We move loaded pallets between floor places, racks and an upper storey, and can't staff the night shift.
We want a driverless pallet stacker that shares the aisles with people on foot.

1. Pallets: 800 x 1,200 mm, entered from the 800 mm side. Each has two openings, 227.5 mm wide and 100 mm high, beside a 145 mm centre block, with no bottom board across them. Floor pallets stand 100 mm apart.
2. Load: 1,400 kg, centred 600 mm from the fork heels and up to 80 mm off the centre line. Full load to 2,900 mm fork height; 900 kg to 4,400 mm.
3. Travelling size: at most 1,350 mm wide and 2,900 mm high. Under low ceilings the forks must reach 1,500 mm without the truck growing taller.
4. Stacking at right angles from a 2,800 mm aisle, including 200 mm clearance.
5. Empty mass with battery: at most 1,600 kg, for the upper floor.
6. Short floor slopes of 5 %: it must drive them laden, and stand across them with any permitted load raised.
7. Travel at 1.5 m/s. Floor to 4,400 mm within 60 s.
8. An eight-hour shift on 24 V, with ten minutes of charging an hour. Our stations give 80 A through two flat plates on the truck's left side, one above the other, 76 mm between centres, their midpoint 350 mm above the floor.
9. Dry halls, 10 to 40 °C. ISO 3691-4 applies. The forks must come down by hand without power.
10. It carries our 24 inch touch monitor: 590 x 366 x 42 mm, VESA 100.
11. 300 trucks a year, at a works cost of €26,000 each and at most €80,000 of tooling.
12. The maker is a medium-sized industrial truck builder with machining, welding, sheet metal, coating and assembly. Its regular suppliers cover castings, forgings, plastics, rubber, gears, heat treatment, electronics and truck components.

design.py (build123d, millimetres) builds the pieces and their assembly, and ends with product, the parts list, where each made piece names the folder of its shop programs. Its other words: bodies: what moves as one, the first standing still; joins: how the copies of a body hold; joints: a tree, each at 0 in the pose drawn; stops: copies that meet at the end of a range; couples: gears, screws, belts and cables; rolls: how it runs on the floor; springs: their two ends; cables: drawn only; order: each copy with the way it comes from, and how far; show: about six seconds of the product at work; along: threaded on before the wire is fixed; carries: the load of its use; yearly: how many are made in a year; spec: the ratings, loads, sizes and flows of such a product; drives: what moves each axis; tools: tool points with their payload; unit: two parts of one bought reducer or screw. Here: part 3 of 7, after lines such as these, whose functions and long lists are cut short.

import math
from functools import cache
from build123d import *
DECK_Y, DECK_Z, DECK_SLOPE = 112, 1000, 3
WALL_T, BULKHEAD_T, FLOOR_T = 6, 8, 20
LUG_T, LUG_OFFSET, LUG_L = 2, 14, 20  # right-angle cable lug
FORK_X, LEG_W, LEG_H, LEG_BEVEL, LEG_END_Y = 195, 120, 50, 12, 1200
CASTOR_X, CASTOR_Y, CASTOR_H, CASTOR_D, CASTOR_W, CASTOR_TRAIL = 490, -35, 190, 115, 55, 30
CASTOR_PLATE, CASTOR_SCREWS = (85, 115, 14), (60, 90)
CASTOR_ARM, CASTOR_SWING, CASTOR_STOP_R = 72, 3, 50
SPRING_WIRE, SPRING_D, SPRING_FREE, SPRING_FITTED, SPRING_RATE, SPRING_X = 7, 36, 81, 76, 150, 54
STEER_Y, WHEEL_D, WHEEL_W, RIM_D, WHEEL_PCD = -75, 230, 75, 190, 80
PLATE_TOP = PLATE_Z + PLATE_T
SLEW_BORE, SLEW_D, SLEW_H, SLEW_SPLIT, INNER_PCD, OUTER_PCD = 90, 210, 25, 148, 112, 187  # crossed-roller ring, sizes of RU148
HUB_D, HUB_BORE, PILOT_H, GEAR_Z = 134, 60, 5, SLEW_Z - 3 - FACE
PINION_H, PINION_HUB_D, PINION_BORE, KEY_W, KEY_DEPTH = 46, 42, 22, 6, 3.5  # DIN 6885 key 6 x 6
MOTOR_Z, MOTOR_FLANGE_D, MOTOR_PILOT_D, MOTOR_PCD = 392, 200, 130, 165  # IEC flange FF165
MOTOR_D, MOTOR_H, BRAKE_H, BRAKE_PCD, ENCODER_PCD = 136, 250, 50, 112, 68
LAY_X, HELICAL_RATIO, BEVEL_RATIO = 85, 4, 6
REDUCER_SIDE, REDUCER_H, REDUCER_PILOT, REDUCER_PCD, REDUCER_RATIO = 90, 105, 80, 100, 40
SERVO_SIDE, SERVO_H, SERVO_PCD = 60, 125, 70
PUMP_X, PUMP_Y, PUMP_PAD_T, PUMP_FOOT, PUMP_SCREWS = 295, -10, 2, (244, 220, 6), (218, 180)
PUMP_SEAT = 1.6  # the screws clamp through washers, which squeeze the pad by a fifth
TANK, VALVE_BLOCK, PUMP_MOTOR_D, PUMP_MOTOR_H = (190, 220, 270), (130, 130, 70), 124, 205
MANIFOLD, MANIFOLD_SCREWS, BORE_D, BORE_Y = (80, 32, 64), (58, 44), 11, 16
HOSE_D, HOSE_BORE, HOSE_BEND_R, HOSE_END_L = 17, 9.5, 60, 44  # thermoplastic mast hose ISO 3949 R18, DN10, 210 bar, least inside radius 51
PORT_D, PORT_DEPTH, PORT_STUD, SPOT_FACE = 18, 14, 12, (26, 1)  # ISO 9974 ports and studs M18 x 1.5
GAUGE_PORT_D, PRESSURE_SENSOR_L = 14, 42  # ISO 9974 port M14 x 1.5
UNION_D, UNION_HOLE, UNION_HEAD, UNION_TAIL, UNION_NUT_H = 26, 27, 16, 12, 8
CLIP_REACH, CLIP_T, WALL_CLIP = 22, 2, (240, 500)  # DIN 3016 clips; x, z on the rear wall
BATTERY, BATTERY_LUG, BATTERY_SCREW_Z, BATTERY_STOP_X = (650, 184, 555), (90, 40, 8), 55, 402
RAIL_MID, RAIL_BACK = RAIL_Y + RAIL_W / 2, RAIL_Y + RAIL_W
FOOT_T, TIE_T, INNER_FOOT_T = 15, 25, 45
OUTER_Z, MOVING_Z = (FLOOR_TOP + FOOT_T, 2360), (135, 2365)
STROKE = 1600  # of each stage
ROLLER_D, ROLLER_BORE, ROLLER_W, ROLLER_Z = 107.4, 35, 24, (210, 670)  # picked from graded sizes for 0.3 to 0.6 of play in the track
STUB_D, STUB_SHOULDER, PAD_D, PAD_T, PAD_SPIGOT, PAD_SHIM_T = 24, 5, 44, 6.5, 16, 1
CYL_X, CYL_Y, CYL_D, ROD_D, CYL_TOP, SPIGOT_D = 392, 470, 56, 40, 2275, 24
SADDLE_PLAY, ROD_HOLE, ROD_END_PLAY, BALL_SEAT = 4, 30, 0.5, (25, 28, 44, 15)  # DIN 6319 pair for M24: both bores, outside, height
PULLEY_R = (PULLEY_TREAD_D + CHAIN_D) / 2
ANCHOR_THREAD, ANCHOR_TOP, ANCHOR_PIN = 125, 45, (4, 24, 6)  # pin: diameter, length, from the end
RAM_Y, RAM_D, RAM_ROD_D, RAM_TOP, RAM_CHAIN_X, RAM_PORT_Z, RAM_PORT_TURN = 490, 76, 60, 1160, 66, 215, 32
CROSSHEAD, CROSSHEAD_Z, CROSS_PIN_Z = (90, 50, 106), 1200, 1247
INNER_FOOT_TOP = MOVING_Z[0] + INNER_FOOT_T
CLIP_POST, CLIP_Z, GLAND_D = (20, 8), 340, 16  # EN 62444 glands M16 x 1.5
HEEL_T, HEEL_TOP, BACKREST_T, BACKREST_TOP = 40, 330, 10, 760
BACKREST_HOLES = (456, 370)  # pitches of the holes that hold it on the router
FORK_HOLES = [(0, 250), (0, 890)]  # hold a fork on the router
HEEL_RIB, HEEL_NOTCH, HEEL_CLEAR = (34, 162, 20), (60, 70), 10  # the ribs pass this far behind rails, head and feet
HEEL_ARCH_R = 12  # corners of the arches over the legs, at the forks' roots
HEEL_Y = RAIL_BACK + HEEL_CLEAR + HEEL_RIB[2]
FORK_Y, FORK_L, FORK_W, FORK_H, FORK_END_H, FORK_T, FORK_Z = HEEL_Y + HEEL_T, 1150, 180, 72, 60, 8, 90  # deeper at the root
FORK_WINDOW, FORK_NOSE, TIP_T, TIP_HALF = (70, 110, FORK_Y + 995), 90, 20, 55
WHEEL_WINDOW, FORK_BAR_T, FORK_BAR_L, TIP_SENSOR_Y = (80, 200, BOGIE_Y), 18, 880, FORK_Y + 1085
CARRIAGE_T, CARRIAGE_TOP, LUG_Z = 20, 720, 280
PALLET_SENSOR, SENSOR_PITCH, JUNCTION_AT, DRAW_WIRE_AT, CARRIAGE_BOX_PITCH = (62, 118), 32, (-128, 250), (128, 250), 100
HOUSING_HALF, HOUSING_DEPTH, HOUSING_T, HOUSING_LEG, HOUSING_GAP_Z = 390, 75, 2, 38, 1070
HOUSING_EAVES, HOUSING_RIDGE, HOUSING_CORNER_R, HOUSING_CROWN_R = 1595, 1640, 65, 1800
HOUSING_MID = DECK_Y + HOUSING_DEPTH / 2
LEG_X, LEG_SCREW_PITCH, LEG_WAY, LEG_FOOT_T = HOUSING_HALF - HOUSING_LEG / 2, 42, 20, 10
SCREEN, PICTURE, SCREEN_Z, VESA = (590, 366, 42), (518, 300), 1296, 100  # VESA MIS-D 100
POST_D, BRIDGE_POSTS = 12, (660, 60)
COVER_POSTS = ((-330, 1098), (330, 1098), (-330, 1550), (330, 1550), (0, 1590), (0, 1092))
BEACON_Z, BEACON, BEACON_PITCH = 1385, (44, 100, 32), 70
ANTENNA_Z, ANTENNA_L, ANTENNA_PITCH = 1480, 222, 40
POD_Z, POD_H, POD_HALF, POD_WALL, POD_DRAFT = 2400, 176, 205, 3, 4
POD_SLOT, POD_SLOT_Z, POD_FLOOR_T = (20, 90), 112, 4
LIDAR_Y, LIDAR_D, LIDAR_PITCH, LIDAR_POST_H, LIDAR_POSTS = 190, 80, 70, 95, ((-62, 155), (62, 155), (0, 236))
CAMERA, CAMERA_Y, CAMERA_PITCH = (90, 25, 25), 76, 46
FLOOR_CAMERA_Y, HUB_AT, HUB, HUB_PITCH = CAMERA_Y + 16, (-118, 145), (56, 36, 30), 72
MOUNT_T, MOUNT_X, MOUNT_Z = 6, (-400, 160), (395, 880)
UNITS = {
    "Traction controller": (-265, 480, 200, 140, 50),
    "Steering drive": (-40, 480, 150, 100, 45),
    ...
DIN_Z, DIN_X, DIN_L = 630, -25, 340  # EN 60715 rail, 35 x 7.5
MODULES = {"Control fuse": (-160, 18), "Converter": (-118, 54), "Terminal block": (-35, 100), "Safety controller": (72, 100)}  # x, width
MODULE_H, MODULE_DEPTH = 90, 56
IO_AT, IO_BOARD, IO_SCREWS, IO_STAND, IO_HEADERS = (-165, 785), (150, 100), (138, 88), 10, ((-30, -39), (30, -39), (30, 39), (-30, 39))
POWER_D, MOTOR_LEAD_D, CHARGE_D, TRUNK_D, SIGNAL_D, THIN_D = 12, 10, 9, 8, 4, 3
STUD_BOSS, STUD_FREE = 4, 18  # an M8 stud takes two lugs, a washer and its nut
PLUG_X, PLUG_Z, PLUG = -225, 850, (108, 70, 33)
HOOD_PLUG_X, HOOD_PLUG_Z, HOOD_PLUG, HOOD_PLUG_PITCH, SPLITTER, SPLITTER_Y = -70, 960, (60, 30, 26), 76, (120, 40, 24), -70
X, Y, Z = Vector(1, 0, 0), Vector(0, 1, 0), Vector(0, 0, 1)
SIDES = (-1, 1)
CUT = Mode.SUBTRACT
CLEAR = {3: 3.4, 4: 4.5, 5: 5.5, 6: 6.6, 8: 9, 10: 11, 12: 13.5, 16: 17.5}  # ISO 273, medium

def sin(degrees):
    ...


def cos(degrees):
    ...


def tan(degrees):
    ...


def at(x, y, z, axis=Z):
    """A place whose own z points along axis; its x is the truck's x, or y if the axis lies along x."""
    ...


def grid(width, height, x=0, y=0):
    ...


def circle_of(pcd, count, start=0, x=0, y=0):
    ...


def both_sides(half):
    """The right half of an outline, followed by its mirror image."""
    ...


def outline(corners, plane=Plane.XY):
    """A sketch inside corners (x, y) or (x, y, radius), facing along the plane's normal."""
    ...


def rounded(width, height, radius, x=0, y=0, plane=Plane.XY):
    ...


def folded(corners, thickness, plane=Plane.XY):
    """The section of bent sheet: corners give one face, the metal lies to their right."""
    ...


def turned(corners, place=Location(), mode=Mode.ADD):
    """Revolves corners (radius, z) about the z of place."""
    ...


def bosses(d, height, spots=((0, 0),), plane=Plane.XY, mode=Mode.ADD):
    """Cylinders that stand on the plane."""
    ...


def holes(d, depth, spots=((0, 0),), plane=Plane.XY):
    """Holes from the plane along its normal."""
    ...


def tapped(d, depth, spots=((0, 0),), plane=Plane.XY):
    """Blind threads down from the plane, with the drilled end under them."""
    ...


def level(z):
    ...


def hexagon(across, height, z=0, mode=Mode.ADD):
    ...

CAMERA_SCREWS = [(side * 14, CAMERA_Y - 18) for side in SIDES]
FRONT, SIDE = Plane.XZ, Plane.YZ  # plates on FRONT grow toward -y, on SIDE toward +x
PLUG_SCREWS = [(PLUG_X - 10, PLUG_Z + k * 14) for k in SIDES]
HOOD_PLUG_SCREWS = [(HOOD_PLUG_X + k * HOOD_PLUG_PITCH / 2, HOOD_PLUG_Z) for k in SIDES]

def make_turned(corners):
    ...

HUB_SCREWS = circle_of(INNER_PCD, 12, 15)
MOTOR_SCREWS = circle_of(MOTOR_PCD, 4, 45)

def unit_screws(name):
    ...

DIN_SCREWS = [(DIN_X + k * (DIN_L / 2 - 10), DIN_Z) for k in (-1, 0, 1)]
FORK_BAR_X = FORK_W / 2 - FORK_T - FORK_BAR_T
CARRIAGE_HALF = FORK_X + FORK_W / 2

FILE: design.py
ARCH_WIRE_X, ARCH_WIRE_Z = FORK_X + FORK_BAR_X - HEEL_ARCH_R / 2, FORK_Z - FORK_T - HEEL_ARCH_R / 2  # between the corners of arch and leg
FORK_TAPER = [(FORK_BAR_L - 300, -FORK_H), (FORK_BAR_L - 160, -FORK_END_H), (FORK_L - 260, -FORK_END_H), (FORK_L - FORK_NOSE - 40, -FORK_END_H + 18), (FORK_L - FORK_NOSE, -TIP_T)]
TIP_SENSOR_Z = 55
BACKREST_SCREWS = grid(*BACKREST_HOLES, y=(BACKREST_TOP - HEEL_TOP) / 2)


def sensor_holes(x, z, depth):
    holes(16, depth, [(x, z)], FRONT)
    holes(4, depth, [(x + k * SENSOR_PITCH / 2, z) for k in SIDES], FRONT)


def box_screws(x, z):
    return [(x, z + k * CARRIAGE_BOX_PITCH / 2) for k in SIDES]


def make_heel_plate():
    low, high = FORK_Z - FORK_H, FORK_Z - FORK_T
    arch = [(FORK_X - FORK_BAR_X, low), (FORK_X - FORK_BAR_X, high, HEEL_ARCH_R), (FORK_X + FORK_BAR_X, high, HEEL_ARCH_R), (FORK_X + FORK_BAR_X, low)]
    notch = [(*HEEL_NOTCH, 15), (HEEL_NOTCH[0], low)]  # the rear scanner looks through it
    with BuildPart() as plate:
        extrude(outline(both_sides([*notch, *arch, (CARRIAGE_HALF + 8, low, 5), (CARRIAGE_HALF + 8, HEEL_TOP, 5)]), FRONT), HEEL_T)
        for side in SIDES:
            sensor_holes(side * PALLET_SENSOR[0], PALLET_SENSOR[1], HEEL_T)
        holes(6, HEEL_T, [*box_screws(*JUNCTION_AT), *box_screws(*DRAW_WIRE_AT)], FRONT)
    return plate.part


def make_heel_rib():
    """Backs the heel plate on each side of a leg, where the fork's flange and bar bear on it"""
    width, height, t = HEEL_RIB
    with BuildPart() as rib:
        extrude(rounded(width, height, 6, y=height / 2, plane=FRONT), t)
    return rib.part


def make_backrest():
    height = BACKREST_TOP - HEEL_TOP
    with BuildPart() as rest:
        extrude(outline(both_sides([(CARRIAGE_HALF, 0), (CARRIAGE_HALF, height, 60)]), FRONT), BACKREST_T)
        for x, width in ((-78, 130), (78, 130), (-228, 60), (228, 60)):
            extrude(rounded(width, height - 120, 25, x, height / 2, FRONT), BACKREST_T, mode=CUT)
        holes(CLEAR[8], BACKREST_T, BACKREST_SCREWS, FRONT)
    return rest.part


def make_carriage_plate():
    front = RAIL_MID - 42
    with BuildPart() as plate:
        extrude(outline([(front, INNER_FOOT_TOP), (HEEL_Y, INNER_FOOT_TOP), (HEEL_Y, CARRIAGE_TOP), (front, CARRIAGE_TOP, 35), (front, ROLLER_Z[1] - 50, 20), (RAIL_MID + 10, ROLLER_Z[1] - 130, 40), (RAIL_MID + 10, ROLLER_Z[0] + 150, 40), (front, ROLLER_Z[0] + 60, 20)], SIDE), CARRIAGE_T)
        holes(STUB_D, CARRIAGE_T, [(RAIL_MID, z) for z in ROLLER_Z], SIDE)
    return plate.part


def make_chain_lug():
    with BuildPart() as lug:
        extrude(outline(both_sides([(19, -19, 12), (22, HEEL_Y - RAM_Y - PULLEY_R)])), TIE_T)
        holes(CLEAR[16], TIE_T)
    return lug.part


def make_fork():
    half, t, end = FORK_W / 2, FORK_T, FORK_L - FORK_NOSE
    with BuildPart() as fork:
        extrude(folded([(-half, -FORK_H), (-half, 0, 2 * t), (half, 0, 2 * t), (half, -FORK_H)], t, FRONT), -end)
        extrude(outline([*FORK_TAPER, (end, -FORK_H)], SIDE), half, both=True, mode=CUT)
        for width, length, y in (FORK_WINDOW, WHEEL_WINDOW):
            extrude(rounded(width, length, 15, y=y - FORK_Y), -t, mode=CUT)
        holes(CLEAR[8], t, FORK_HOLES, level(-t))
    return fork.part


def make_fork_tip():
    """Widens to the fork's full width, and leads it past a pallet's blocks."""
    with BuildPart() as tip_plate:
        extrude(outline(both_sides([(FORK_W / 2, 0), (TIP_HALF, FORK_NOSE, 45)])), -TIP_T)
    return tip_plate.part


def make_fork_bar():
    """Doubles a fork's flange beside the leg; the tip sensor's lead lies on it"""
    with BuildPart() as bar:
        extrude(outline([(0, -FORK_T), (FORK_BAR_L, -FORK_T), (FORK_BAR_L, -FORK_T - 15), (FORK_BAR_L - 300, FORK_T - FORK_H), (0, FORK_T - FORK_H)], SIDE), FORK_BAR_T)
    return bar.part


def make_tip_bracket():
    top = FORK_Z - TIP_T - TIP_SENSOR_Z
    with BuildPart() as bracket:
        extrude(outline(both_sides([(34, -18, 6), (34, top)]), FRONT), WALL_T)
        sensor_holes(0, 0, WALL_T)
    return bracket.part


# ---------------------------------------------------------------- screen housing

HOUSING_LINE = both_sides([(-HOUSING_HALF, DECK_Z), (-HOUSING_HALF, HOUSING_EAVES, HOUSING_CORNER_R), (0, HOUSING_RIDGE, HOUSING_CROWN_R)])
ARCH_LINE = both_sides([(HOUSING_HALF - HOUSING_LEG, DECK_Z), (HOUSING_HALF - HOUSING_LEG, HOUSING_GAP_Z, HOUSING_T)])
BAND_DEPTH, BRIDGE_T = HOUSING_DEPTH - 2 * HOUSING_T, 3
SCREEN_Y = DECK_Y + 1
BRIDGE_POST_L = SCREEN_Y + SCREEN[2] - DECK_Y - HOUSING_T
ANTENNAS_Y = [HOUSING_MID + k * ANTENNA_PITCH / 2 for k in SIDES]


def make_housing_face():
    with BuildPart() as face:
        extrude(outline([*HOUSING_LINE, *ARCH_LINE], FRONT), HOUSING_T)
        extrude(rounded(SCREEN[0] + 4, SCREEN[1] + 4, 3, y=SCREEN_Z, plane=FRONT), HOUSING_T, mode=CUT)
    return face.part


def make_housing_back():
    with BuildPart() as back:
        extrude(outline([*HOUSING_LINE, *ARCH_LINE], FRONT), HOUSING_T)
        holes(CLEAR[5], HOUSING_T, COVER_POSTS, FRONT)
        for z in (SCREEN_Z - 140, SCREEN_Z + 190):
            for k in range(-6, 7):
                extrude(rounded(6, 50, 3, 18 * k, z, FRONT), HOUSING_T, mode=CUT)  # vents
    return back.part


def make_housing_band():
    with BuildPart() as band:
        extrude(folded(HOUSING_LINE, HOUSING_T, FRONT), BAND_DEPTH / 2, both=True)
        for x in (-HOUSING_HALF, HOUSING_HALF - HOUSING_T):
            holes(CLEAR[4], HOUSING_T, [(0, BEACON_Z + k * BEACON_PITCH / 2) for k in SIDES], SIDE.offset(x))
            holes(10, HOUSING_T, [(0, BEACON_Z)], SIDE.offset(x))
        holes(10.5, HOUSING_T, [(y - HOUSING_MID, ANTENNA_Z) for y in ANTENNAS_Y], SIDE.offset(HOUSING_HALF - HOUSING_T))
    return band.part


def make_housing_arch():
    with BuildPart() as arch:
        extrude(folded(ARCH_LINE, HOUSING_T, FRONT), BAND_DEPTH / 2, both=True)
    return arch.part


def make_housing_foot():
    with BuildPart() as foot:
        extrude(rounded(HOUSING_LEG - 2 * HOUSING_T, BAND_DEPTH, 0), LEG_FOOT_T)
        holes(8, LEG_FOOT_T, [(0, k * LEG_SCREW_PITCH / 2) for k in SIDES])
        holes(LEG_WAY, LEG_FOOT_T)
    return foot.part


def post(length, thread, both_ends=False):
    with BuildPart() as piece:
        bosses(POST_D, length)
        tapped(thread, 14, plane=level(length))
        if both_ends:
            tapped(thread, 14, plane=Plane(at(0, 0, 0, -Z)))
    return piece.part


def make_cover_post():
    return post(BAND_DEPTH, 5)


def make_bridge_post():
    return post(BRIDGE_POST_L, 5)


def make_screen_bridge():
    end, waist = BRIDGE_POSTS[0] / 2 + 12, VESA / 2 + 18
    with BuildPart() as bridge:
        extrude(outline([*both_sides([(VESA, -waist, 40), (end, -BRIDGE_POSTS[1] / 2 - 12, 8), (end, BRIDGE_POSTS[1] / 2 + 12, 8), (VESA, waist, 40)])], FRONT), BRIDGE_T)
        holes(CLEAR[4], BRIDGE_T, grid(VESA, VESA), FRONT)
        holes(CLEAR[5], BRIDGE_T, grid(*BRIDGE_POSTS), FRONT)
    return bridge.part


# ---------------------------------------------------------------- inside the pod

LIDAR_PLATE_Z = POD_Z + POD_FLOOR_T + LIDAR_POST_H
NOSE_CAMERA_Z, FLOOR_CAMERA_Z = POD_SLOT_Z - POD_FLOOR_T, CAMERA[2] + 1


def make_lidar_post():
    return post(LIDAR_POST_H, 6, both_ends=True)


def make_lidar_plate():
    (x, front), back = LIDAR_POSTS[1], LIDAR_POSTS[2][1]
    with BuildPart() as plate:
        extrude(outline(both_sides([(x + 13, front - 16, 10), (x + 13, LIDAR_Y + 30, 20), (25, back + 12, 10)])), MOUNT_T)
        holes(CLEAR[6], MOUNT_T, LIDAR_POSTS)
        holes(CLEAR[5], MOUNT_T, grid(LIDAR_PITCH, LIDAR_PITCH - 10, y=LIDAR_Y))
    return plate.part


def make_camera_bracket():
    t = POD_FLOOR_T
    with BuildPart() as bracket:
        extrude(folded([(CAMERA_Y, NOSE_CAMERA_Z + 34), (CAMERA_Y, 0, 2 * t), (CAMERA_Y - 27, 0)], t, SIDE), 32, both=True)
        holes(CLEAR[4], t, CAMERA_SCREWS)
        holes(CLEAR[4], t, [(0, NOSE_CAMERA_Z + k * CAMERA_PITCH / 2) for k in SIDES], FRONT.offset(-CAMERA_Y))
    return bracket.part


def make_camera_shelf():
    """The floor camera hangs under it and looks down through the slot in the pod's floor."""
    with BuildPart() as shelf:
        extrude(outline(both_sides([(32, CAMERA_Y - FLOOR_CAMERA_Y), (32, 14, 4)])), POD_FLOOR_T)
        holes(CLEAR[4], POD_FLOOR_T, [(k * CAMERA_PITCH / 2, 0) for k in SIDES])
    return shelf.part


# ---------------------------------------------------------------- standard parts

HEADS = {3: (5.5, 2.5), 4: (7, 3), 5: (8.5, 4), 6: (10, 5), 8: (13, 6), 10: (16, 8), 12: (18, 10), 16: (24, 14)}  # ISO 4762: head, key
DOMES = {4: (7.6, 2.2, 2.5), 5: (9.5, 2.75, 3), 6: (10.5, 3.3, 4), 8: (14, 4.4, 5)}  # ISO 7380: head, height, key
NUTS = {4: (7, 5), 8: (13, 6.8), 10: (14, 3), 12: (17, 4), 16: (24, 14.8), 18: (24, 4), 22: (27, 4), 26: (36, 8)}  # across flats, height
WASHERS, LARGE_WASHERS = {4: (4.3, 9, 0.8), 6: (6.4, 12, 1.6), 8: (8.4, 16, 1.6), 16: (17, 30, 3)}, {6: (6.4, 18, 1.6), 12: (13, 37, 3)}  # ISO 7089 and ISO 7093: bore, outside, thickness


def shank(d, length):
    return [(d / 2, 0.6 - length), (d / 2 - 0.6, -length), (0, -length)]


@cache
def cap_screw(d, length):
    head, key = HEADS[d]
    with BuildPart() as screw:
        turned([(0, d), (head / 2 - d / 12, d), (head / 2, 0.9 * d), (head / 2, 0), (d / 2, 0), *shank(d, length)])
        hexagon(key, d, 0.45 * d, CUT)
    return screw.part


@cache
def button_screw(d, length):
    head, height, key = DOMES[d]
    with BuildPart() as screw:
        turned([(0, height), (0.24 * head, height), (0.45 * head, 0.4 * height), (head / 2, 0.15 * height), (head / 2, 0), (d / 2, 0), *shank(d, length)])
        hexagon(key, height, 0.35 * height, CUT)
    return screw.part


@cache
def sunk_screw(d, length):
    with BuildPart() as screw:
        turned([(0, 0), (1.12 * d, 0), (d / 2, -0.62 * d), *shank(d, length)])
        hexagon(HEADS[d][1] * 0.8, d, -0.44 * d, CUT)
    return screw.part


@cache
def set_screw(d, length):
    with BuildPart() as screw:
        turned([(0, 0), (d / 2, 0), *shank(d, length)])
        hexagon(d / 2, d, -0.5 * d, CUT)
    return screw.part


@cache
def nut(d, height=None):
    across, height = NUTS[d][0], height or NUTS[d][1]
    corner, edge = across / 2 / cos(30), min(0.1 * height, 1.5)
    with BuildPart() as piece:
        turned([(d / 2, 0), (across / 2, 0), (corner + 0.1, edge), (corner + 0.1, height - edge), (across / 2, height), (d / 2, height)])
        hexagon(across, height, mode=Mode.INTERSECT)
    return piece.part


@cache
def ring(bore, outside, width, z=0):
    """A washer, or one ring of a bearing."""
    return make_turned([(bore / 2, z), (outside / 2, z), (outside / 2, z + width), (bore / 2, z + width)])


@cache
def make_circlip():
    """DIN 471, 25 x 1.2"""
    with BuildPart() as clip:
        bosses(31, 1.2, [(0.6, 0)])
        extrude(rounded(6, 12, 2, -14.5), 1.2)
        holes(23.9, 1.2)
        extrude(rounded(12, 2, 0, -14), 1.2, mode=CUT)
        holes(2, 1.2, [(-14.8, k * 3.4) for k in SIDES])
    return clip.part


def ball_seat_cone():
    """The ends of the seat's cone of 120 degrees."""
    _, bore, outside, _ = BALL_SEAT
    return Vector(outside / 2 - 2, 5.5), Vector(bore / 2, 5.5 + (outside / 2 - 2 - bore / 2) * tan(30))


def make_spherical_washer():
    """DIN 6319 C: lies on a rod's shoulder."""
    (bore, _, outside, _), (low, high) = BALL_SEAT, ball_seat_cone()
    touch = (low + high) / 2
    with BuildPart() as washer:
        with Locations((0, 0, touch.Y - touch.X / tan(30))):
            Sphere(touch.X / sin(30))
        bosses(outside, outside, mode=Mode.INTERSECT)
        holes(bore, outside)
    return washer.part


def make_cone_seat():
    """DIN 6319 D: rocks on the washer, and slides under the head."""
    (_, bore, outside, height), (low, high) = BALL_SEAT, ball_seat_cone()
    return make_turned([(high.X, high.Y), (low.X, low.Y), (outside / 2, low.Y), (outside / 2, height), (bore / 2, height)])


def standard(name):
    """A screw, nut or washer by its standard's name, such as ISO4762 M8x35."""
    kind, size = name.split(" M")
    d, *length = map(int, size.split("x"))
    if length:
        return {"ISO4762": cap_screw, "ISO7380": button_screw, "ISO10642": sunk_screw, "ISO4026": set_screw}[kind](d, *length)
    return ring(*WASHERS[d]) if kind == "ISO7089" else nut(d)


def make_grommet(hole, wall):
    r, bore = hole / 2, hole / 2 - 2
    return make_turned([(bore, -2), (r + 2, -2), (r + 2, 0), (r, 0), (r, wall), (r + 2, wall), (r + 2, wall + 2), (bore, wall + 2)])


def make_standoff():
    with BuildPart() as standoff:
        hexagon(5.5, IO_STAND)
        turned([(0, 0), (1.5, 0), *shank(3, 5)])
        holes(3, 7, plane=level(IO_STAND - 7))
    return standoff.part


def make_key():
    with BuildPart() as key:
        extrude(rounded(KEY_W, 28, KEY_W / 2, plane=SIDE), KEY_W)
    return key.part

def make_din_rail():
    with BuildPart() as piece:
        extrude(outline(both_sides([(13.5, 0), (13.5, 6.5), (17.5, 6.5), (17.5, 7.5), (12.5, 7.5), (12.5, 1)]), SIDE), DIN_L / 2, both=True)
        holes(CLEAR[5], 1, [(x - DIN_X, 0) for x, _ in DIN_SCREWS])
    return piece.part


# ---------------------------------------------------------------- bought drive units

AXLE = Plane((0, 0, WHEEL_D / 2), x_dir=Y, z_dir=X)
HEAD_Z = (238, GEAR_Z - 12)
HELICAL_Z, CROWN_R = (246, 266), 70
INPUT_R = LAY_X / (1 + HELICAL_RATIO)
WHEEL_SCREWS = circle_of(WHEEL_PCD, 5, 90)
WEB_X, SHAFT_END_Z = (-12, 2), 340
BRAKE_Z, ENCODER_Z = MOTOR_Z + MOTOR_H, MOTOR_Z + MOTOR_H + BRAKE_H
BRAKE_SCREWS, ENCODER_SCREWS, SERVO_SCREWS = circle_of(BRAKE_PCD, 3, 90), circle_of(ENCODER_PCD, 2), circle_of(SERVO_PCD, 4, 45)
MOTOR_STUDS, MOTOR_STUD_Z = [(k * 24, -88) for k in (-1, 0, 1)], MOTOR_H - 12


def make_gearbox_case():
    with BuildPart() as case:
        extrude(rounded(LAY_X + 160, 160, 80, LAY_X / 2, plane=level(HEAD_Z[0])), HEAD_Z[1] - HEAD_Z[0])
        turned([(0, HEAD_Z[1]), (75, HEAD_Z[1]), (75, GEAR_Z), (SLEW_BORE / 2 - 0.02, GEAR_Z), (SLEW_BORE / 2 - 0.02, GEAR_Z + PILOT_H - 1), (SLEW_BORE / 2 - 1, GEAR_Z + PILOT_H), (0, GEAR_Z + PILOT_H)])
        extrude(rounded(88, 110, 25, 90, plane=level(WHEEL_D / 2)), HEAD_Z[0] - WHEEL_D / 2)
        turned([(0, 22), (46, 22), (52, 44), (86, 44, 8), (86, 128), (80, 128), (80, 136, 4), (0, 136)], AXLE.location)
        bosses(12, 6, circle_of(140, 8, 22.5), AXLE.offset(136))
        bosses(22, 8, [(LAY_X + 50, 0)], level(HEAD_Z[1]))
        # The oil room
        holes(2 * (LAY_X - INPUT_R) + 6, 24, [(LAY_X, 0)], level(HELICAL_Z[0] - 2))
        holes(2 * INPUT_R + 0.1, 70, plane=level(HELICAL_Z[0] - 0.1))
        holes(30.1, 70, [(LAY_X, 0)], level(180))
        holes(2 * CROWN_R + 8, 70, plane=AXLE.offset(54))
        holes(45.1, 110, plane=AXLE.offset(20))
        holes(8, 20, HUB_SCREWS, level(GEAR_Z - 20))
    return case.part


def make_gearbox_input():
    with BuildPart() as pinion:
        bosses(2 * INPUT_R, MOTOR_Z - 12 - HELICAL_Z[0], plane=level(HELICAL_Z[0]))
        holes(19, 60, plane=level(SHAFT_END_Z - 2))
        extrude(rounded(12.2, 6, 0, 6.1, plane=level(SHAFT_END_Z - 2)), 60, mode=CUT)
    return pinion.part


def make_gearbox_layshaft():
    """Helical wheel and bevel pinion, drawn at their pitch faces."""
    wheel, cone, heel = LAY_X - INPUT_R - 0.2, CROWN_R / BEVEL_RATIO, WHEEL_D / 2 + CROWN_R
    return make_turned([(0, heel - 24), (cone - 4, heel - 24), (cone, heel), (cone, heel + 6), (15, heel + 6), (15, HELICAL_Z[0]), (wheel, HELICAL_Z[0]), (wheel, HELICAL_Z[1]), (0, HELICAL_Z[1])])


def make_gearbox_output():
    """Crown wheel, shaft and wheel flange."""
    mesh = LAY_X + CROWN_R / BEVEL_RATIO + 0.4
    with BuildPart() as shaft:
        turned([(0, -10), (24, -10), (24.98, -9), (24.98, WEB_X[1]), (55, WEB_X[1]), (55, 20), (22.5, 20), (22.5, mesh), (CROWN_R - 24, mesh), (CROWN_R - 24, mesh - 4), (CROWN_R, mesh), (CROWN_R, 116), (22.5, 116), (22.5, 129.9), (0, 129.9)])
        holes(12, 18, WHEEL_SCREWS, level(WEB_X[1]))
    return shaft.part


def make_wheel_centre():
    r, half = RIM_D / 2, WHEEL_W / 2
    with BuildPart() as centre:
        turned([(25, WEB_X[0]), (r - 22, WEB_X[0], 6), (r - 9, -half), (r, -half), (r, half), (r - 9, half), (r - 22, WEB_X[1], 6), (26, WEB_X[1]), (25, WEB_X[1] - 1)])
        holes(CLEAR[12], WHEEL_W, WHEEL_SCREWS, level(-half))
    return centre.part


def make_wheel_tyre():
    half = WHEEL_W / 2
    return make_turned([(RIM_D / 2, -half), (WHEEL_D / 2, 3 - half, 7), (WHEEL_D / 2, half - 3, 7), (RIM_D / 2, half)])


def make_slew_inner():
    with BuildPart() as inner:
        turned([(SLEW_BORE / 2, 0), (SLEW_SPLIT / 2 - 4, 0), (SLEW_SPLIT / 2 - 4, 7), (SLEW_SPLIT / 2 + 1.5, SLEW_H / 2), (SLEW_SPLIT / 2 - 4, SLEW_H - 7), (SLEW_SPLIT / 2 - 4, SLEW_H), (SLEW_BORE / 2, SLEW_H)])
        holes(CLEAR[8], SLEW_H, HUB_SCREWS)
    return inner.part


def make_slew_outer():
    race = SLEW_SPLIT / 2 - 3.9
    with BuildPart() as outer:
        turned([(race, 0), (SLEW_D / 2, 0), (SLEW_D / 2, SLEW_H - 1), (SLEW_D / 2 - 1, SLEW_H), (race, SLEW_H), (race, SLEW_H - 7), (race + 5.5, SLEW_H / 2), (race, 7)])
        holes(8, SLEW_H, circle_of(OUTER_PCD, 12, 15))
    return outer.part


def make_motor_stator():
    r, top = MOTOR_D / 2, MOTOR_H - 60
    with BuildPart() as stator:
        turned([(12.55, -3), (MOTOR_PILOT_D / 2 - 1, -3), (MOTOR_PILOT_D / 2 - 0.02, -2), (MOTOR_PILOT_D / 2 - 0.02, 0), (MOTOR_FLANGE_D / 2, 0), (MOTOR_FLANGE_D / 2, 12), (r, 12, 4), (r, top), (41, top), (41, 20), (12.55, 20)])
        holes(CLEAR[10], 12, MOTOR_SCREWS)
        bosses(6, top - 12, circle_of(MOTOR_D + 4, 4), level(12))
    return stator.part


def vented_shield(d, z0, z1, slots):
    """The cast end of a motor, with its ring of vents."""
    turned([(0, z0), (d / 2, z0), (d / 2, z1, 6), (0, z1)])
    for k in range(slots):
        extrude(rounded(12, 8, 0, d / 2 - 2, plane=level(z0 + 14)).rotate(Axis.Z, 360 * (k + 0.5) / slots), z1 - z0 - 26, mode=CUT)


def make_motor_shield():
    with BuildPart() as shield:
        vented_shield(MOTOR_D + 10, MOTOR_H - 60, MOTOR_H, 24)
        extrude(rounded(76, 40, 5, y=-80, plane=level(MOTOR_STUD_Z - 40)), 24)
        bosses(8, 16, MOTOR_STUDS, level(MOTOR_STUD_Z - 16))
        holes(25.1, 60, plane=level(MOTOR_H - 60))
        holes(82, 35, plane=level(MOTOR_H - 60))
        holes(6, 14, BRAKE_SCREWS, level(MOTOR_H - 14))
    return shield.part


def make_motor_rotor():
    end, top = SHAFT_END_Z - MOTOR_Z, ENCODER_Z - MOTOR_Z
    with BuildPart() as rotor:
        turned([(0, end), (8.5, end), (9.5, end + 1), (9.5, -12), (12.5, -12), (12.5, 20.1), (16, 20.1), (16, 40), (40.5, 40), (40.5, 180), (16, 180), (16, MOTOR_H - 25.1), (12.5, MOTOR_H - 25.1), (12.5, MOTOR_H), (10, MOTOR_H), (10, top), (6, top), (6, top + 22), (0, top + 22)])
        extrude(rounded(12, 6, 0, 6, plane=level(end + 4)), 32)
        extrude(rounded(12, 6, 0, 6, plane=level(MOTOR_H + 2)), 20)
        extrude(rounded(4, 12, 0, 7, plane=level(top)), 22, mode=CUT)
    return rotor.part


def make_brake_body():
    with BuildPart() as brake:
        turned([(14, 0), (65, 0), (65, 6), (62, 6), (62, 14), (65, 14), (65, BRAKE_H, 3), (14, BRAKE_H), (14, 14.1), (50, 14.1), (50, 5.9), (14, 5.9)])
        holes(CLEAR[6], BRAKE_H, BRAKE_SCREWS)
        holes(4, 10, ENCODER_SCREWS, level(BRAKE_H - 10))
        extrude(rounded(14, 16, 2, 34, -60, level(22)), 18)
    return brake.part


def make_brake_disc():
    with BuildPart() as disc:
        turned([(10, 0), (13.9, 0), (13.9, 6), (49, 6), (49, 14), (13.9, 14), (13.9, 24), (10, 24)])
        extrude(rounded(12.2, 6, 0, 6.1), 24, mode=CUT)
    return disc.part


def make_encoder_body():
    with BuildPart() as encoder:
        turned([(10.05, 0), (39, 0), (39, 2), (29, 2), (29, 32, 3), (0, 32), (0, 24.1), (24, 24.1), (24, 19.9), (10.05, 19.9)])
        holes(CLEAR[4], 2, ENCODER_SCREWS)
        bosses(12, 8, [(0, -16)], level(32))
    return encoder.part


def make_encoder_disc():
    with BuildPart() as disc:
        turned([(6, 0), (10, 0), (10, 20), (23, 20), (23, 24), (6, 24)])
        extrude(rounded(2, 8, 0, 6), 24)  # bears on the shaft's flat
    return disc.part


def make_reducer_case():
    with BuildPart() as case:
        extrude(rounded(REDUCER_SIDE, REDUCER_SIDE, 10), 12)
        turned([(0, -5), (REDUCER_PILOT / 2 - 1, -5), (REDUCER_PILOT / 2 - 0.02, -4), (REDUCER_PILOT / 2 - 0.02, 0), (40, 0), (40, REDUCER_H - 25), (30, REDUCER_H - 20), (0, REDUCER_H - 20)])
        extrude(rounded(SERVO_SIDE + 2, SERVO_SIDE + 2, 5, plane=level(REDUCER_H - 20)), 20)
        turned([(0, -5), (15.05, -5), (15.05, 19.9), (32.5, 19.9), (32.5, 50.3), (12.05, 50.3), (12.05, REDUCER_H - 4), (25, REDUCER_H - 4), (25, REDUCER_H), (0, REDUCER_H)], mode=CUT)
        holes(CLEAR[6], 12, circle_of(REDUCER_PCD, 4, 45))
        holes(5, 14, SERVO_SCREWS, level(REDUCER_H - 14))
    return case.part


KEY_Z, SHAFT_TIP_Z, SHAFT_THREAD = GEAR_Z + PINION_H - 17, GEAR_Z + 1 - PLATE_TOP, 19  # DIN 332 centre thread M8


def make_reducer_output():
    shoulder, end, r = GEAR_Z + PINION_H - PLATE_TOP, SHAFT_TIP_Z, PINION_BORE / 2 - 0.01
    with BuildPart() as output:
        turned([(4, end), (r - 1, end), (r, end + 1), (r, shoulder), (15, shoulder), (15, 20), (32, 20), (32, 50), (6.5, 50), (6.5, 30), (0, 30), (0, end + SHAFT_THREAD), (4, end + SHAFT_THREAD)])
        extrude(rounded(KEY_W, 28, KEY_W / 2, y=KEY_Z - PLATE_TOP, plane=SIDE.offset(PINION_BORE / 2 - KEY_DEPTH)), KEY_W, mode=CUT)
    return output.part


def make_reducer_sun():
    with BuildPart() as sun:
        turned([(0, 30.2), (6, 30.2), (6, 51), (12, 51), (12, REDUCER_H - 6), (7, REDUCER_H - 6), (7, REDUCER_H - 30), (0, REDUCER_H - 30)])
        extrude(rounded(9.3, 5, 0, 4.65, plane=level(REDUCER_H - 30)), 24, mode=CUT)
    return sun.part


SERVO_PLUGS = [(-12, SERVO_SIDE / 2 + 5), (12, SERVO_SIDE / 2 + 5)]


def make_servo_stator():
    half = SERVO_SIDE / 2
    with BuildPart() as stator:
        extrude(rounded(SERVO_SIDE, SERVO_SIDE, 4), 8)
        extrude(outline([p for i, j in ((1, 1), (-1, 1), (-1, -1), (1, -1)) for p in ((i * half, j * 11), (i * 11, j * half))[:: i * j]], level(8)), SERVO_H - 8)
        bosses(49.96, 3, plane=level(-3))
        for x, y in SERVO_PLUGS:
            extrude(rounded(14, 16, 2, x * 0.7, y - 2, level(SERVO_H - 25)), 25)
        turned([(0, -3), (7.05, -3), (7.05, 14.9), (16.5, 14.9), (16.5, 85.1), (7.05, 85.1), (7.05, 110), (0, 110)], mode=CUT)
        holes(CLEAR[5], 8, SERVO_SCREWS)
    return stator.part


def make_servo_rotor():
    with BuildPart() as rotor:
        turned([(0, -30), (6.5, -30), (7, -29.5), (7, 15), (16, 15), (16, 85), (7, 85), (7, 108), (0, 108)])
        extrude(rounded(9, 5, 0, 4.5, plane=level(-26)), 18)
    return rotor.part


CASTOR_TOP = CASTOR_H - CASTOR_PLATE[2]
CASTOR_HEAD_Z, CASTOR_PIVOT = CASTOR_TOP - 20, (CASTOR_TRAIL - CASTOR_ARM, CASTOR_D / 2)
SPRING_Z, SPRINGS_AT = CASTOR_HEAD_Z - SPRING_FITTED, [(side * SPRING_X, CASTOR_TRAIL) for side in SIDES]
CASTOR_STOP = (CASTOR_PIVOT[0], CASTOR_PIVOT[1] + CASTOR_STOP_R)


def make_castor_plate():
    with BuildPart() as plate:
        extrude(rounded(*CASTOR_PLATE[:2], 10, plane=level(CASTOR_TOP)), CASTOR_PLATE[2])
        turned([(0, CASTOR_TOP), (15, CASTOR_TOP), (15, CASTOR_TOP - 20.1), (22, CASTOR_TOP - 20.1), (22, CASTOR_TOP - 28), (0, CASTOR_TOP - 28)])
        holes(10, CASTOR_PLATE[2], grid(*CASTOR_SCREWS), level(CASTOR_TOP))
    return plate.part


def make_castor_fork():
    """The swivel head with the upper spring seats; the arm's stop pins play in a hole of each leg."""
    gap, (y, z) = CASTOR_W / 2 + 9, CASTOR_PIVOT
    with BuildPart() as fork:
        turned([(0, CASTOR_TOP - 0.05), (38, CASTOR_TOP - 0.05), (42, CASTOR_HEAD_Z + 10), (0, CASTOR_HEAD_Z + 10)])
        extrude(outline(both_sides([(gap + 8, y - 20), (gap + 8, 0), (SPRING_X + 20, CASTOR_TRAIL - 10, 15), (SPRING_X + 20, CASTOR_TRAIL + 20, 19)]), level(CASTOR_HEAD_Z)), 10)
        holes(30.1, 20, plane=level(CASTOR_HEAD_Z))
        bosses(SPRING_D - 2 * SPRING_WIRE - 1, 8, SPRINGS_AT, level(CASTOR_HEAD_Z - 8))
        for x in (-gap - 8, gap):
            extrude(outline([(y - 20, CASTOR_HEAD_Z), (-5, CASTOR_HEAD_Z), (y + 18, z - 18, 16), (y - 20, z - 18, 16)], SIDE.offset(x)), 8)
        bosses(16, 2 * gap + 22, [CASTOR_PIVOT], SIDE.offset(-gap - 11))
        holes(12 + 4 * CASTOR_STOP_R * sin(CASTOR_SWING / 2), 2 * gap + 16, [CASTOR_STOP], SIDE.offset(-gap - 8))
    return fork.part


def make_castor_arm():
    gap, (y, z) = CASTOR_W / 2 + 0.5, CASTOR_PIVOT
    with BuildPart() as arm:
        for side in SIDES:
            inner = SIDE.offset(side * gap)
            extrude(outline([(y - 16, z - 16, 14), (CASTOR_TRAIL + 18, z - 16, 14), (CASTOR_TRAIL + 18, SPRING_Z), (0, SPRING_Z), (y + 8, CASTOR_STOP[1] + 12, 10), (y - 16, CASTOR_STOP[1] + 12, 10)], inner), side * 8)
            bosses(12, 16, [CASTOR_STOP], SIDE.offset(side * (gap + 8) - 8))
            extrude(outline([(side * x, CASTOR_TRAIL + v, r) for x, v, r in ((gap, -18, 0), (SPRING_X + 18, -18, 17), (SPRING_X + 18, 18, 17), (gap, 18, 0))], level(SPRING_Z)), -10)
        bosses(SPRING_D - 2 * SPRING_WIRE - 1, 8, SPRINGS_AT, level(SPRING_Z))
        bosses(15, 2 * gap + 24, [(CASTOR_TRAIL, z)], SIDE.offset(-gap - 12))
        holes(16.1, 2 * gap + 16, [CASTOR_PIVOT], SIDE.offset(-gap - 8))
    return arm.part


def make_castor_wheel():
    half = CASTOR_W / 2
    return make_turned([(7.55, -half), (20, -half), (20, 8 - half), (42, 8 - half), (42, -half), (CASTOR_D / 2, -half, 8), (CASTOR_D / 2, half, 8), (42, half), (42, half - 8), (20, half - 8), (20, half), (7.55, half)])


# ---------------------------------------------------------------- bought hydraulics

PUMP_Z = PLATE_TOP + PUMP_SEAT
BLOCK_Z = PUMP_Z + TANK[2]
PUMP_MOTOR_Z = BLOCK_Z + VALVE_BLOCK[2]
STACK_SCREWS, PUMP_STUDS_Y, PUMP_STUD_X = grid(114, 94), (12, -12), -PUMP_MOTOR_D / 2 - 43 - STUD_FREE
PUMP_PORT, GAUGE_PORT = (-VALVE_BLOCK[0] / 2, 32, VALVE_BLOCK[2] / 2), at(-30, VALVE_BLOCK[1] / 2 - 10, VALVE_BLOCK[2] / 2, Y)
CYL_FLOOR, CYL_PORT_Z, RAM_FLOOR, COLLAR, END_THREAD = 200, 165, 240, 40, 32


def make_oil_tank():
    width, depth, height = TANK
    with BuildPart() as tank:
        extrude(rounded(*PUMP_FOOT[:2], 10), PUMP_FOOT[2])
        extrude(rounded(width, depth - 4, 22), height)
        extrude(rounded(width - 4, depth - 8, 20, plane=level(PUMP_FOOT[2])), height - PUMP_FOOT[2] - 3, mode=CUT)
        extrude(rounded(VALVE_BLOCK[0], VALVE_BLOCK[1] - 20, 4, plane=level(height)), -14)
        holes(90, 14, plane=level(height - 14))
        holes(6, 14, STACK_SCREWS, level(height - 14))
        bosses(26, 16, [(78, -68)], level(height))
        holes(CLEAR[8], PUMP_FOOT[2], grid(*PUMP_SCREWS))
    return tank.part


def make_valve_block():
    """With the gear pump and its strainer below, the holding valve at the side, and the proportional and relief valves in front"""
    width, depth, height = VALVE_BLOCK
    with BuildPart() as block:
        extrude(rounded(width, depth - 20, 4), height)
        turned([(0, 0), (44, 0), (44, -12), (30, -12), (30, -90), (8, -90), (8, -215), (32, -215), (32, -245), (0, -245)])
        bosses(38, 55, [(-24, height / 2)], SIDE.offset(-width / 2 - 55))
        bosses(38, 55, [(-25, height / 2)], FRONT.offset(depth / 2 - 10))
        bosses(24, 30, [(25, height / 2)], FRONT.offset(depth / 2 - 10))
        bosses(20, 24, [(-24, height / 2)], SIDE.offset(width / 2))  # lowers by hand
        holes(PORT_D, PORT_DEPTH, [PUMP_PORT[1:]], SIDE.offset(-width / 2))
        holes(GAUGE_PORT_D, PORT_DEPTH, plane=Plane(GAUGE_PORT).offset(-PORT_DEPTH))
        holes(CLEAR[6], height, STACK_SCREWS)
    return block.part


def make_pressure_sensor():
    """Reads the cylinders' side of the holding valve"""
    with BuildPart() as sensor:
        hexagon(22, 8)
        turned([(0, PRESSURE_SENSOR_L), (6, PRESSURE_SENSOR_L), (6, 30), (10, 30), (10, 0), (GAUGE_PORT_D / 2, 0), *shank(GAUGE_PORT_D, PORT_STUD)])
    return sensor.part


def make_pump_motor():
    with BuildPart() as motor:
        turned([(0, 0), (52, 0), (52, 10), (PUMP_MOTOR_D / 2, 20), (PUMP_MOTOR_D / 2, PUMP_MOTOR_H - 55), (0, PUMP_MOTOR_H - 55)])
        extrude(rounded(50, 56, 8, -PUMP_MOTOR_D / 2 - 18, 0, level(50)), 70)  # its contactor
        bosses(8, STUD_FREE, [(y, 100) for y in PUMP_STUDS_Y], SIDE.offset(PUMP_STUD_X))
        vented_shield(PUMP_MOTOR_D + 8, PUMP_MOTOR_H - 55, PUMP_MOTOR_H, 20)
        extrude(rounded(VALVE_BLOCK[0], VALVE_BLOCK[1] - 20, 4), 8)
        holes(CLEAR[6], 8, STACK_SCREWS)
    return motor.part


def barrel(d, rod, z0, spigot, floor, stroke, top, port):
    """A plunger cylinder: the rod's collar runs between the floor and the gland."""
    gland, bore = floor + COLLAR + stroke, rod / 2 + 3
    turned([(0, z0 - spigot), (SPIGOT_D / 2 - 1, z0 - spigot), (SPIGOT_D / 2 - 0.03, z0 - spigot + 1), (SPIGOT_D / 2 - 0.03, z0), (d / 2, z0), (d / 2, top - 2), (d / 2 - 2, top), (rod / 2 + 0.05, top), (rod / 2 + 0.05, gland), (bore, gland), (bore, floor), (0, floor)])
    holes(SPOT_FACE[0], 5, plane=Plane(port))
    holes(PORT_D, PORT_DEPTH, plane=Plane(port).offset(-PORT_DEPTH))
    holes(BORE_D, d / 2, plane=Plane(port).offset(-d / 2))
    holes(BORE_D - 1, floor - port.position.Z, plane=level(port.position.Z))
    holes(12, END_THREAD, plane=level(z0 - spigot))


def plunger(rod, floor, shoulder, spigot):
    r = SPIGOT_D / 2 - 0.03
    turned([(0, floor), (rod / 2 + 2.9, floor), (rod / 2 + 2.9, floor + COLLAR), (rod / 2, floor + COLLAR), (rod / 2, shoulder), (r, shoulder), (r, shoulder + spigot - 1), (r - 1, shoulder + spigot), (0, shoulder + spigot)])


CYL_PORT, RAM_PORT = at(0, 3 - CYL_D / 2, CYL_PORT_Z, -Y), Rot(0, 0, -RAM_PORT_TURN) * at(RAM_D / 2 - 3, 0, RAM_PORT_Z, X)
ROD_TOP = MOVING_Z[1] + TIE_T + ROD_END_PLAY


def make_lift_barrel():
    with BuildPart() as piece:
        barrel(CYL_D, ROD_D, OUTER_Z[0], FOOT_T - 1, CYL_FLOOR, STROKE, CYL_TOP, CYL_PORT)
    return piece.part


def make_lift_rod():
    """Its spigot stands proud of the head, so that the screw keeps it in without clamping it."""
    shoulder = MOVING_Z[1] - BALL_SEAT[3]
    with BuildPart() as rod:
        plunger(ROD_D, CYL_FLOOR, shoulder, ROD_TOP - shoulder)
        holes(12, END_THREAD, plane=level(ROD_TOP - END_THREAD))
    return rod.part


def make_ram_barrel():
    with BuildPart() as piece:
        barrel(RAM_D, RAM_ROD_D, INNER_FOOT_TOP, INNER_FOOT_T - 1, RAM_FLOOR, STROKE / 2, RAM_TOP, RAM_PORT)
    return piece.part


def make_ram_rod():
    with BuildPart() as rod:
        plunger(RAM_ROD_D, RAM_FLOOR, CROSSHEAD_Z, 24)
    return rod.part


@cache
def make_hose_end():
    with BuildPart() as end:
        hexagon(22, 10)
        turned([(0, -PORT_STUD), (PORT_D / 2, -PORT_STUD), (PORT_D / 2, 0), (8, 0), (8, 14), (11, 14), (11, HOSE_END_L), (0, HOSE_END_L)])
        holes(HOSE_BORE, HOSE_END_L + PORT_STUD, plane=level(-PORT_STUD))
    return end.part


def make_bulkhead_union():
    """Couples the two lengths of the ram's hose; its faces seal, and the tie only holds it"""
    top = TIE_T + UNION_TAIL
    with BuildPart() as union:
        hexagon(32, UNION_HEAD, -UNION_HEAD)
        bosses(UNION_D, top)
        holes(BORE_D, top + UNION_HEAD, plane=level(-UNION_HEAD))
        for z in (-UNION_HEAD, top - PORT_DEPTH):
            holes(PORT_D, PORT_DEPTH, plane=level(z))
    return union.part


def clip_eye(d):
    """The middle of what a clip holds."""
    return CLIP_REACH, d / 2 + CLIP_T


@cache
def make_clip(d):
    """A rubber-lined band round a hose or cable that runs along y; its screw stands at the origin."""
    with BuildPart() as clip:
        extrude(rounded(CLIP_REACH + 8, 15, 0, CLIP_REACH / 2 - 4), CLIP_T)
        bosses(d + 2 * CLIP_T, 15, [clip_eye(d)], FRONT.offset(-7.5))
        holes(d, 15, [clip_eye(d)], FRONT.offset(-7.5))
        holes(6.4, CLIP_T)
    return clip.part


GLAND_STUD = 15


def make_gland():
    with BuildPart() as gland:
        hexagon(20, 5)
        turned([(0, -GLAND_STUD), (GLAND_D / 2, -GLAND_STUD), (GLAND_D / 2, 9), (10, 9), (10, 24, 4), (0, 24)])
        holes(TRUNK_D, 24 + GLAND_STUD, plane=level(-GLAND_STUD))
    return gland.part


def make_lug():
    with BuildPart() as lug:
        extrude(rounded(LUG_OFFSET + 16, 16, 7, -LUG_OFFSET / 2), LUG_T)
        bosses(CHARGE_D, LUG_L, [(-LUG_OFFSET, 0)])
        holes(8.4, LUG_T)
    return lug.part


@cache
def make_chain_anchor():
    with BuildPart() as anchor:
        turned([(0, ANCHOR_TOP), (12, ANCHOR_TOP), (13, ANCHOR_TOP - 1), (13, 5), (8, 0), *shank(16, ANCHOR_THREAD)])
        for x in (-5, 5):
            extrude(rounded(5, 30, 0, x, plane=level(ANCHOR_TOP - 22)), 22, mode=CUT)
        bosses(6, 28, [(0, ANCHOR_TOP - 10)], SIDE.offset(-14))
        holes(ANCHOR_PIN[0], 16, [(0, ANCHOR_PIN[2] - ANCHOR_THREAD)], SIDE.offset(-8))
    return anchor.part


# ---------------------------------------------------------------- bought electrics

# Terminals on the front of each unit: capitals are studs, the rest keyed sockets
TERMINALS = {
    "Traction controller": {"B+": (-64, 40), "B-": (-32, 40), "U": (0, 40), "V": (32, 40), "W": (64, 40), "logic": (-35, -40), "enable": (-10, -40), "can": (15, -40), "brake": (40, -40), "encoder": (65, -40)},
    "Steering drive": {"supply": (-45, 30), "minus": (-15, 30), "motor": (-45, 5), "encoder": (-45, -20), "can in": (-15, -30), "can out": (15, 30), "limit a": (45, -20), "limit b": (15, -30), "logic": (45, 30), "enable": (45, 5)},
    "Pump controller": {"B+": (24, 48), "B-": (-24, -25), "M-": (24, -25), "can": (-24, 48), "logic": (-24, 22), "valve": (0, -52)},
    "Main contactor": {"IN": (-15, 12), "OUT": (15, 12), "coil": (-10, -16), "mirror": (10, -16)},
    "Charge contactor": {"IN": (-15, 12), "OUT": (15, 12), "coil": (0, -16)},
    "Main fuse": {"IN": (-32, 0), "OUT": (32, 0)},
    "Charge fuse": {"IN": (14, 0), "OUT": (-14, 0)},
    "Steering fuse": {"IN": (-14, 0), "OUT": (14, 0)},
    "Minus bar": {key: (26 * k - 65, 0) for k, key in enumerate(("CHARGE", "BATTERY", "TRACTION", "PUMP", "STEERING", "CONTROL"))},
    "Plus bar": {key: (26 * k - 39, 0) for k, key in enumerate(("TRACTION", "FEED", "PUMP", "STEERING"))},
    "Precharge relay": {"in": (-16, -10), "out": (16, -10), "coil": (0, 10)},
    "Computer": {"supply": (-70, -42), "can": (-45, -42), "safety": (-20, -42), "pump": (75, -42), "battery": (-70, 42), "pod": (-45, 42), "screen": (-20, 42), "aerial a": (5, 42), "aerial b": (30, 42), "io": (-70, 0)},
    "Control fuse": {"in": (0, 30), "precharge": (0, -10), "out": (0, -30)},
    "Converter": {"in": (-12, -30), "minus": (12, -30), "out": (-12, 30), "key": (0, 0)},
    "Terminal block": {"in": (-36, 30), "computer": (-12, 30), "io": (12, 30), "safety": (36, 30), "traction": (-36, -30), "fan": (-12, -30), "steering": (12, -30), "pump": (36, -30)},
    "Safety controller": {
        **{"supply": (-40, 30), "computer": (-24, 30), "stop": (-8, 30), "mast up": (8, 30), "mast down": (24, 30), "rear stops": (40, 30)},
        **{"valve in": (-32, 15), "pump in": (-16, 15), "mast": (0, 15), "rear": (16, 15), "pump out": (32, 15)},
        **{"precharge": (-40, 0), "mirror": (-24, 0), "reset": (-8, 0), "steer enable": (8, 0), "pressure": (40, 0)},
        **{"speed": (-32, -15), "angle": (-16, -15), "valve out": (32, -15)},
        **{"contactor": (-40, -30), "enable": (-24, -30), "left": (-8, -30), "right": (8, -30), "scanner": (24, -30), "edge": (40, -30)},
    },
}
TERMINAL_H = 10


def terminals(name, depth):
    for key, spot in TERMINALS[name].items():
        if key.isupper():
            bosses(15, STUD_BOSS, [spot], level(depth))
            bosses(8, STUD_BOSS + STUD_FREE, [spot], level(depth))
        else:
            extrude(outline([(spot[0] + x, spot[1] + y) for x, y in ((-7, -6), (7, -6), (7, 3), (4, 6), (-7, 6))], level(depth)), TERMINAL_H)


@cache
def make_unit(name):
    """A cased unit on a base with screw holes; the large ones are finned."""
    x, z, width, height, depth = UNITS[name]
    with BuildPart() as unit:
        extrude(rounded(width, height, 4), 5)
        extrude(rounded(width - 30, height - 4, 6), depth)
        chamfer(unit.edges().group_by(Axis.Z)[-1], 2)
        if height > 120:
            for k in range(-1, 2):
                extrude(rounded(width - 90, 5, 0, 18, 11 * k, level(depth)), -6, mode=CUT)
        terminals(name, depth)
        holes(CLEAR[5], 5, [(u - x, v - z) for u, v in unit_screws(name)])
    return unit.part


def make_module(name):
    """Clips behind both lips of the rail."""
    foot = [(22, 3), (17.2, 3), (17.2, 6.4), (17.6, 6.4), (17.6, 7.5)]
    with BuildPart() as module:
        extrude(outline(both_sides([*foot[::-1], (22, 8), (MODULE_H / 2, 8), (MODULE_H / 2, MODULE_DEPTH - 6), (MODULE_H / 2 - 6, MODULE_DEPTH)]), SIDE), MODULES[name][1] / 2, both=True)
        terminals(name, MODULE_DEPTH)
    return module.part


HEADER_H = 20


def make_board_plug():
    """An eight-pole header, 5.08 pitch, with its keyed plug."""
    with BuildPart() as plug:
        extrude(rounded(43, 8.6, 0.5), 12)
        extrude(outline([(-20.5, -4), (20.5, -4), (20.5, 3), (18, 6), (-20.5, 6)], level(12)), HEADER_H - 12)
    return plug.part


BATTERY_POLES, BATTERY_BUS_X = ((20, 0), (110, 0)), 65


def make_battery():
    width, depth, height = BATTERY
    with BuildPart() as battery:
        extrude(rounded(width, depth - 4, 6), height - 25)
        extrude(rounded(width, depth, 6, plane=level(height - 25)), 25)
        bosses(26, 18, BATTERY_POLES, level(height))
        bosses(16, 18, [(BATTERY_BUS_X, 0)], level(height))
        extrude(rounded(*BATTERY_LUG[:2], 4), -BATTERY_LUG[2])  # meets a stop screw when it is 350 out
        for side in SIDES:
            extrude(outline([(-25, height), (25, height), (15, height + 34, 10), (-15, height + 34, 10)], SIDE.offset(side * 290 - 2)), 4)
            holes(20, 4, [(0, height + 17)], SIDE.offset(side * 290 - 2))
            holes(8, 16, plane=Plane(at(side * width / 2, 0, BATTERY_SCREW_Z, -side * X)))
    return battery.part


def plug_nose(grip):
    """Keyed by one cut corner."""
    return outline([(-22, 5 - grip), (22, 5 - grip), (22, 17), (18, 21 + grip), (-22, 21 + grip)], SIDE.offset(PLUG[0] / 2))


def make_battery_socket():
    length, width, depth = PLUG
    with BuildPart() as socket:
        extrude(outline([(-length / 2, -width / 2, 8), (length / 2, -width / 2), (length / 2, width / 2), (-length / 2, width / 2, 8)]), depth)
        extrude(plug_nose(0), -25, mode=CUT)
        holes(5, 14, [(x - PLUG_X, z - PLUG_Z) for x, z in PLUG_SCREWS])
    return socket.part


def make_battery_plug():
    length, width, depth = PLUG
    with BuildPart() as plug:
        extrude(outline([(length / 2, -width / 2), (1.3 * length, -width / 2, 8), (1.3 * length, width / 2, 8), (length / 2, width / 2)], level(1)), depth - 1)
        extrude(plug_nose(0.02), -24)
    return plug.part


def hood_plug_nose(grip):
    """Keyed by one cut corner."""
    return outline([(-24, -10 - grip), (24, -10 - grip), (24, 6), (20, 10 + grip), (-24, 10 + grip)], level(HOOD_PLUG[2]))


def make_hood_socket():
    with BuildPart() as socket:
        extrude(rounded(HOOD_PLUG_PITCH + 14, HOOD_PLUG[1], 4), 5)
        extrude(rounded(*HOOD_PLUG[:2], 4), HOOD_PLUG[2])
        extrude(hood_plug_nose(0), -15, mode=CUT)
        holes(CLEAR[5], 5, [(x - HOOD_PLUG_X, 0) for x, _ in HOOD_PLUG_SCREWS])
    return socket.part


def make_hood_plug():
    with BuildPart() as plug:
        extrude(rounded(*HOOD_PLUG[:2], 4, plane=level(HOOD_PLUG[2])), HOOD_PLUG[2])
        extrude(hood_plug_nose(0.02), -14)
    return plug.part


def make_hood_splitter():
    with BuildPart() as box:
        extrude(rounded(*SPLITTER[:2], 5), -SPLITTER[2])
    return box.part


def make_pod_hub():
    with BuildPart() as hub:
        extrude(rounded(HUB_PITCH + 12, HUB[1], 4), POD_FLOOR_T)
        extrude(rounded(*HUB[:2], 4), HUB[2])
        holes(CLEAR[4], POD_FLOOR_T, [(k * HUB_PITCH / 2, 0) for k in SIDES])
    return hub.part
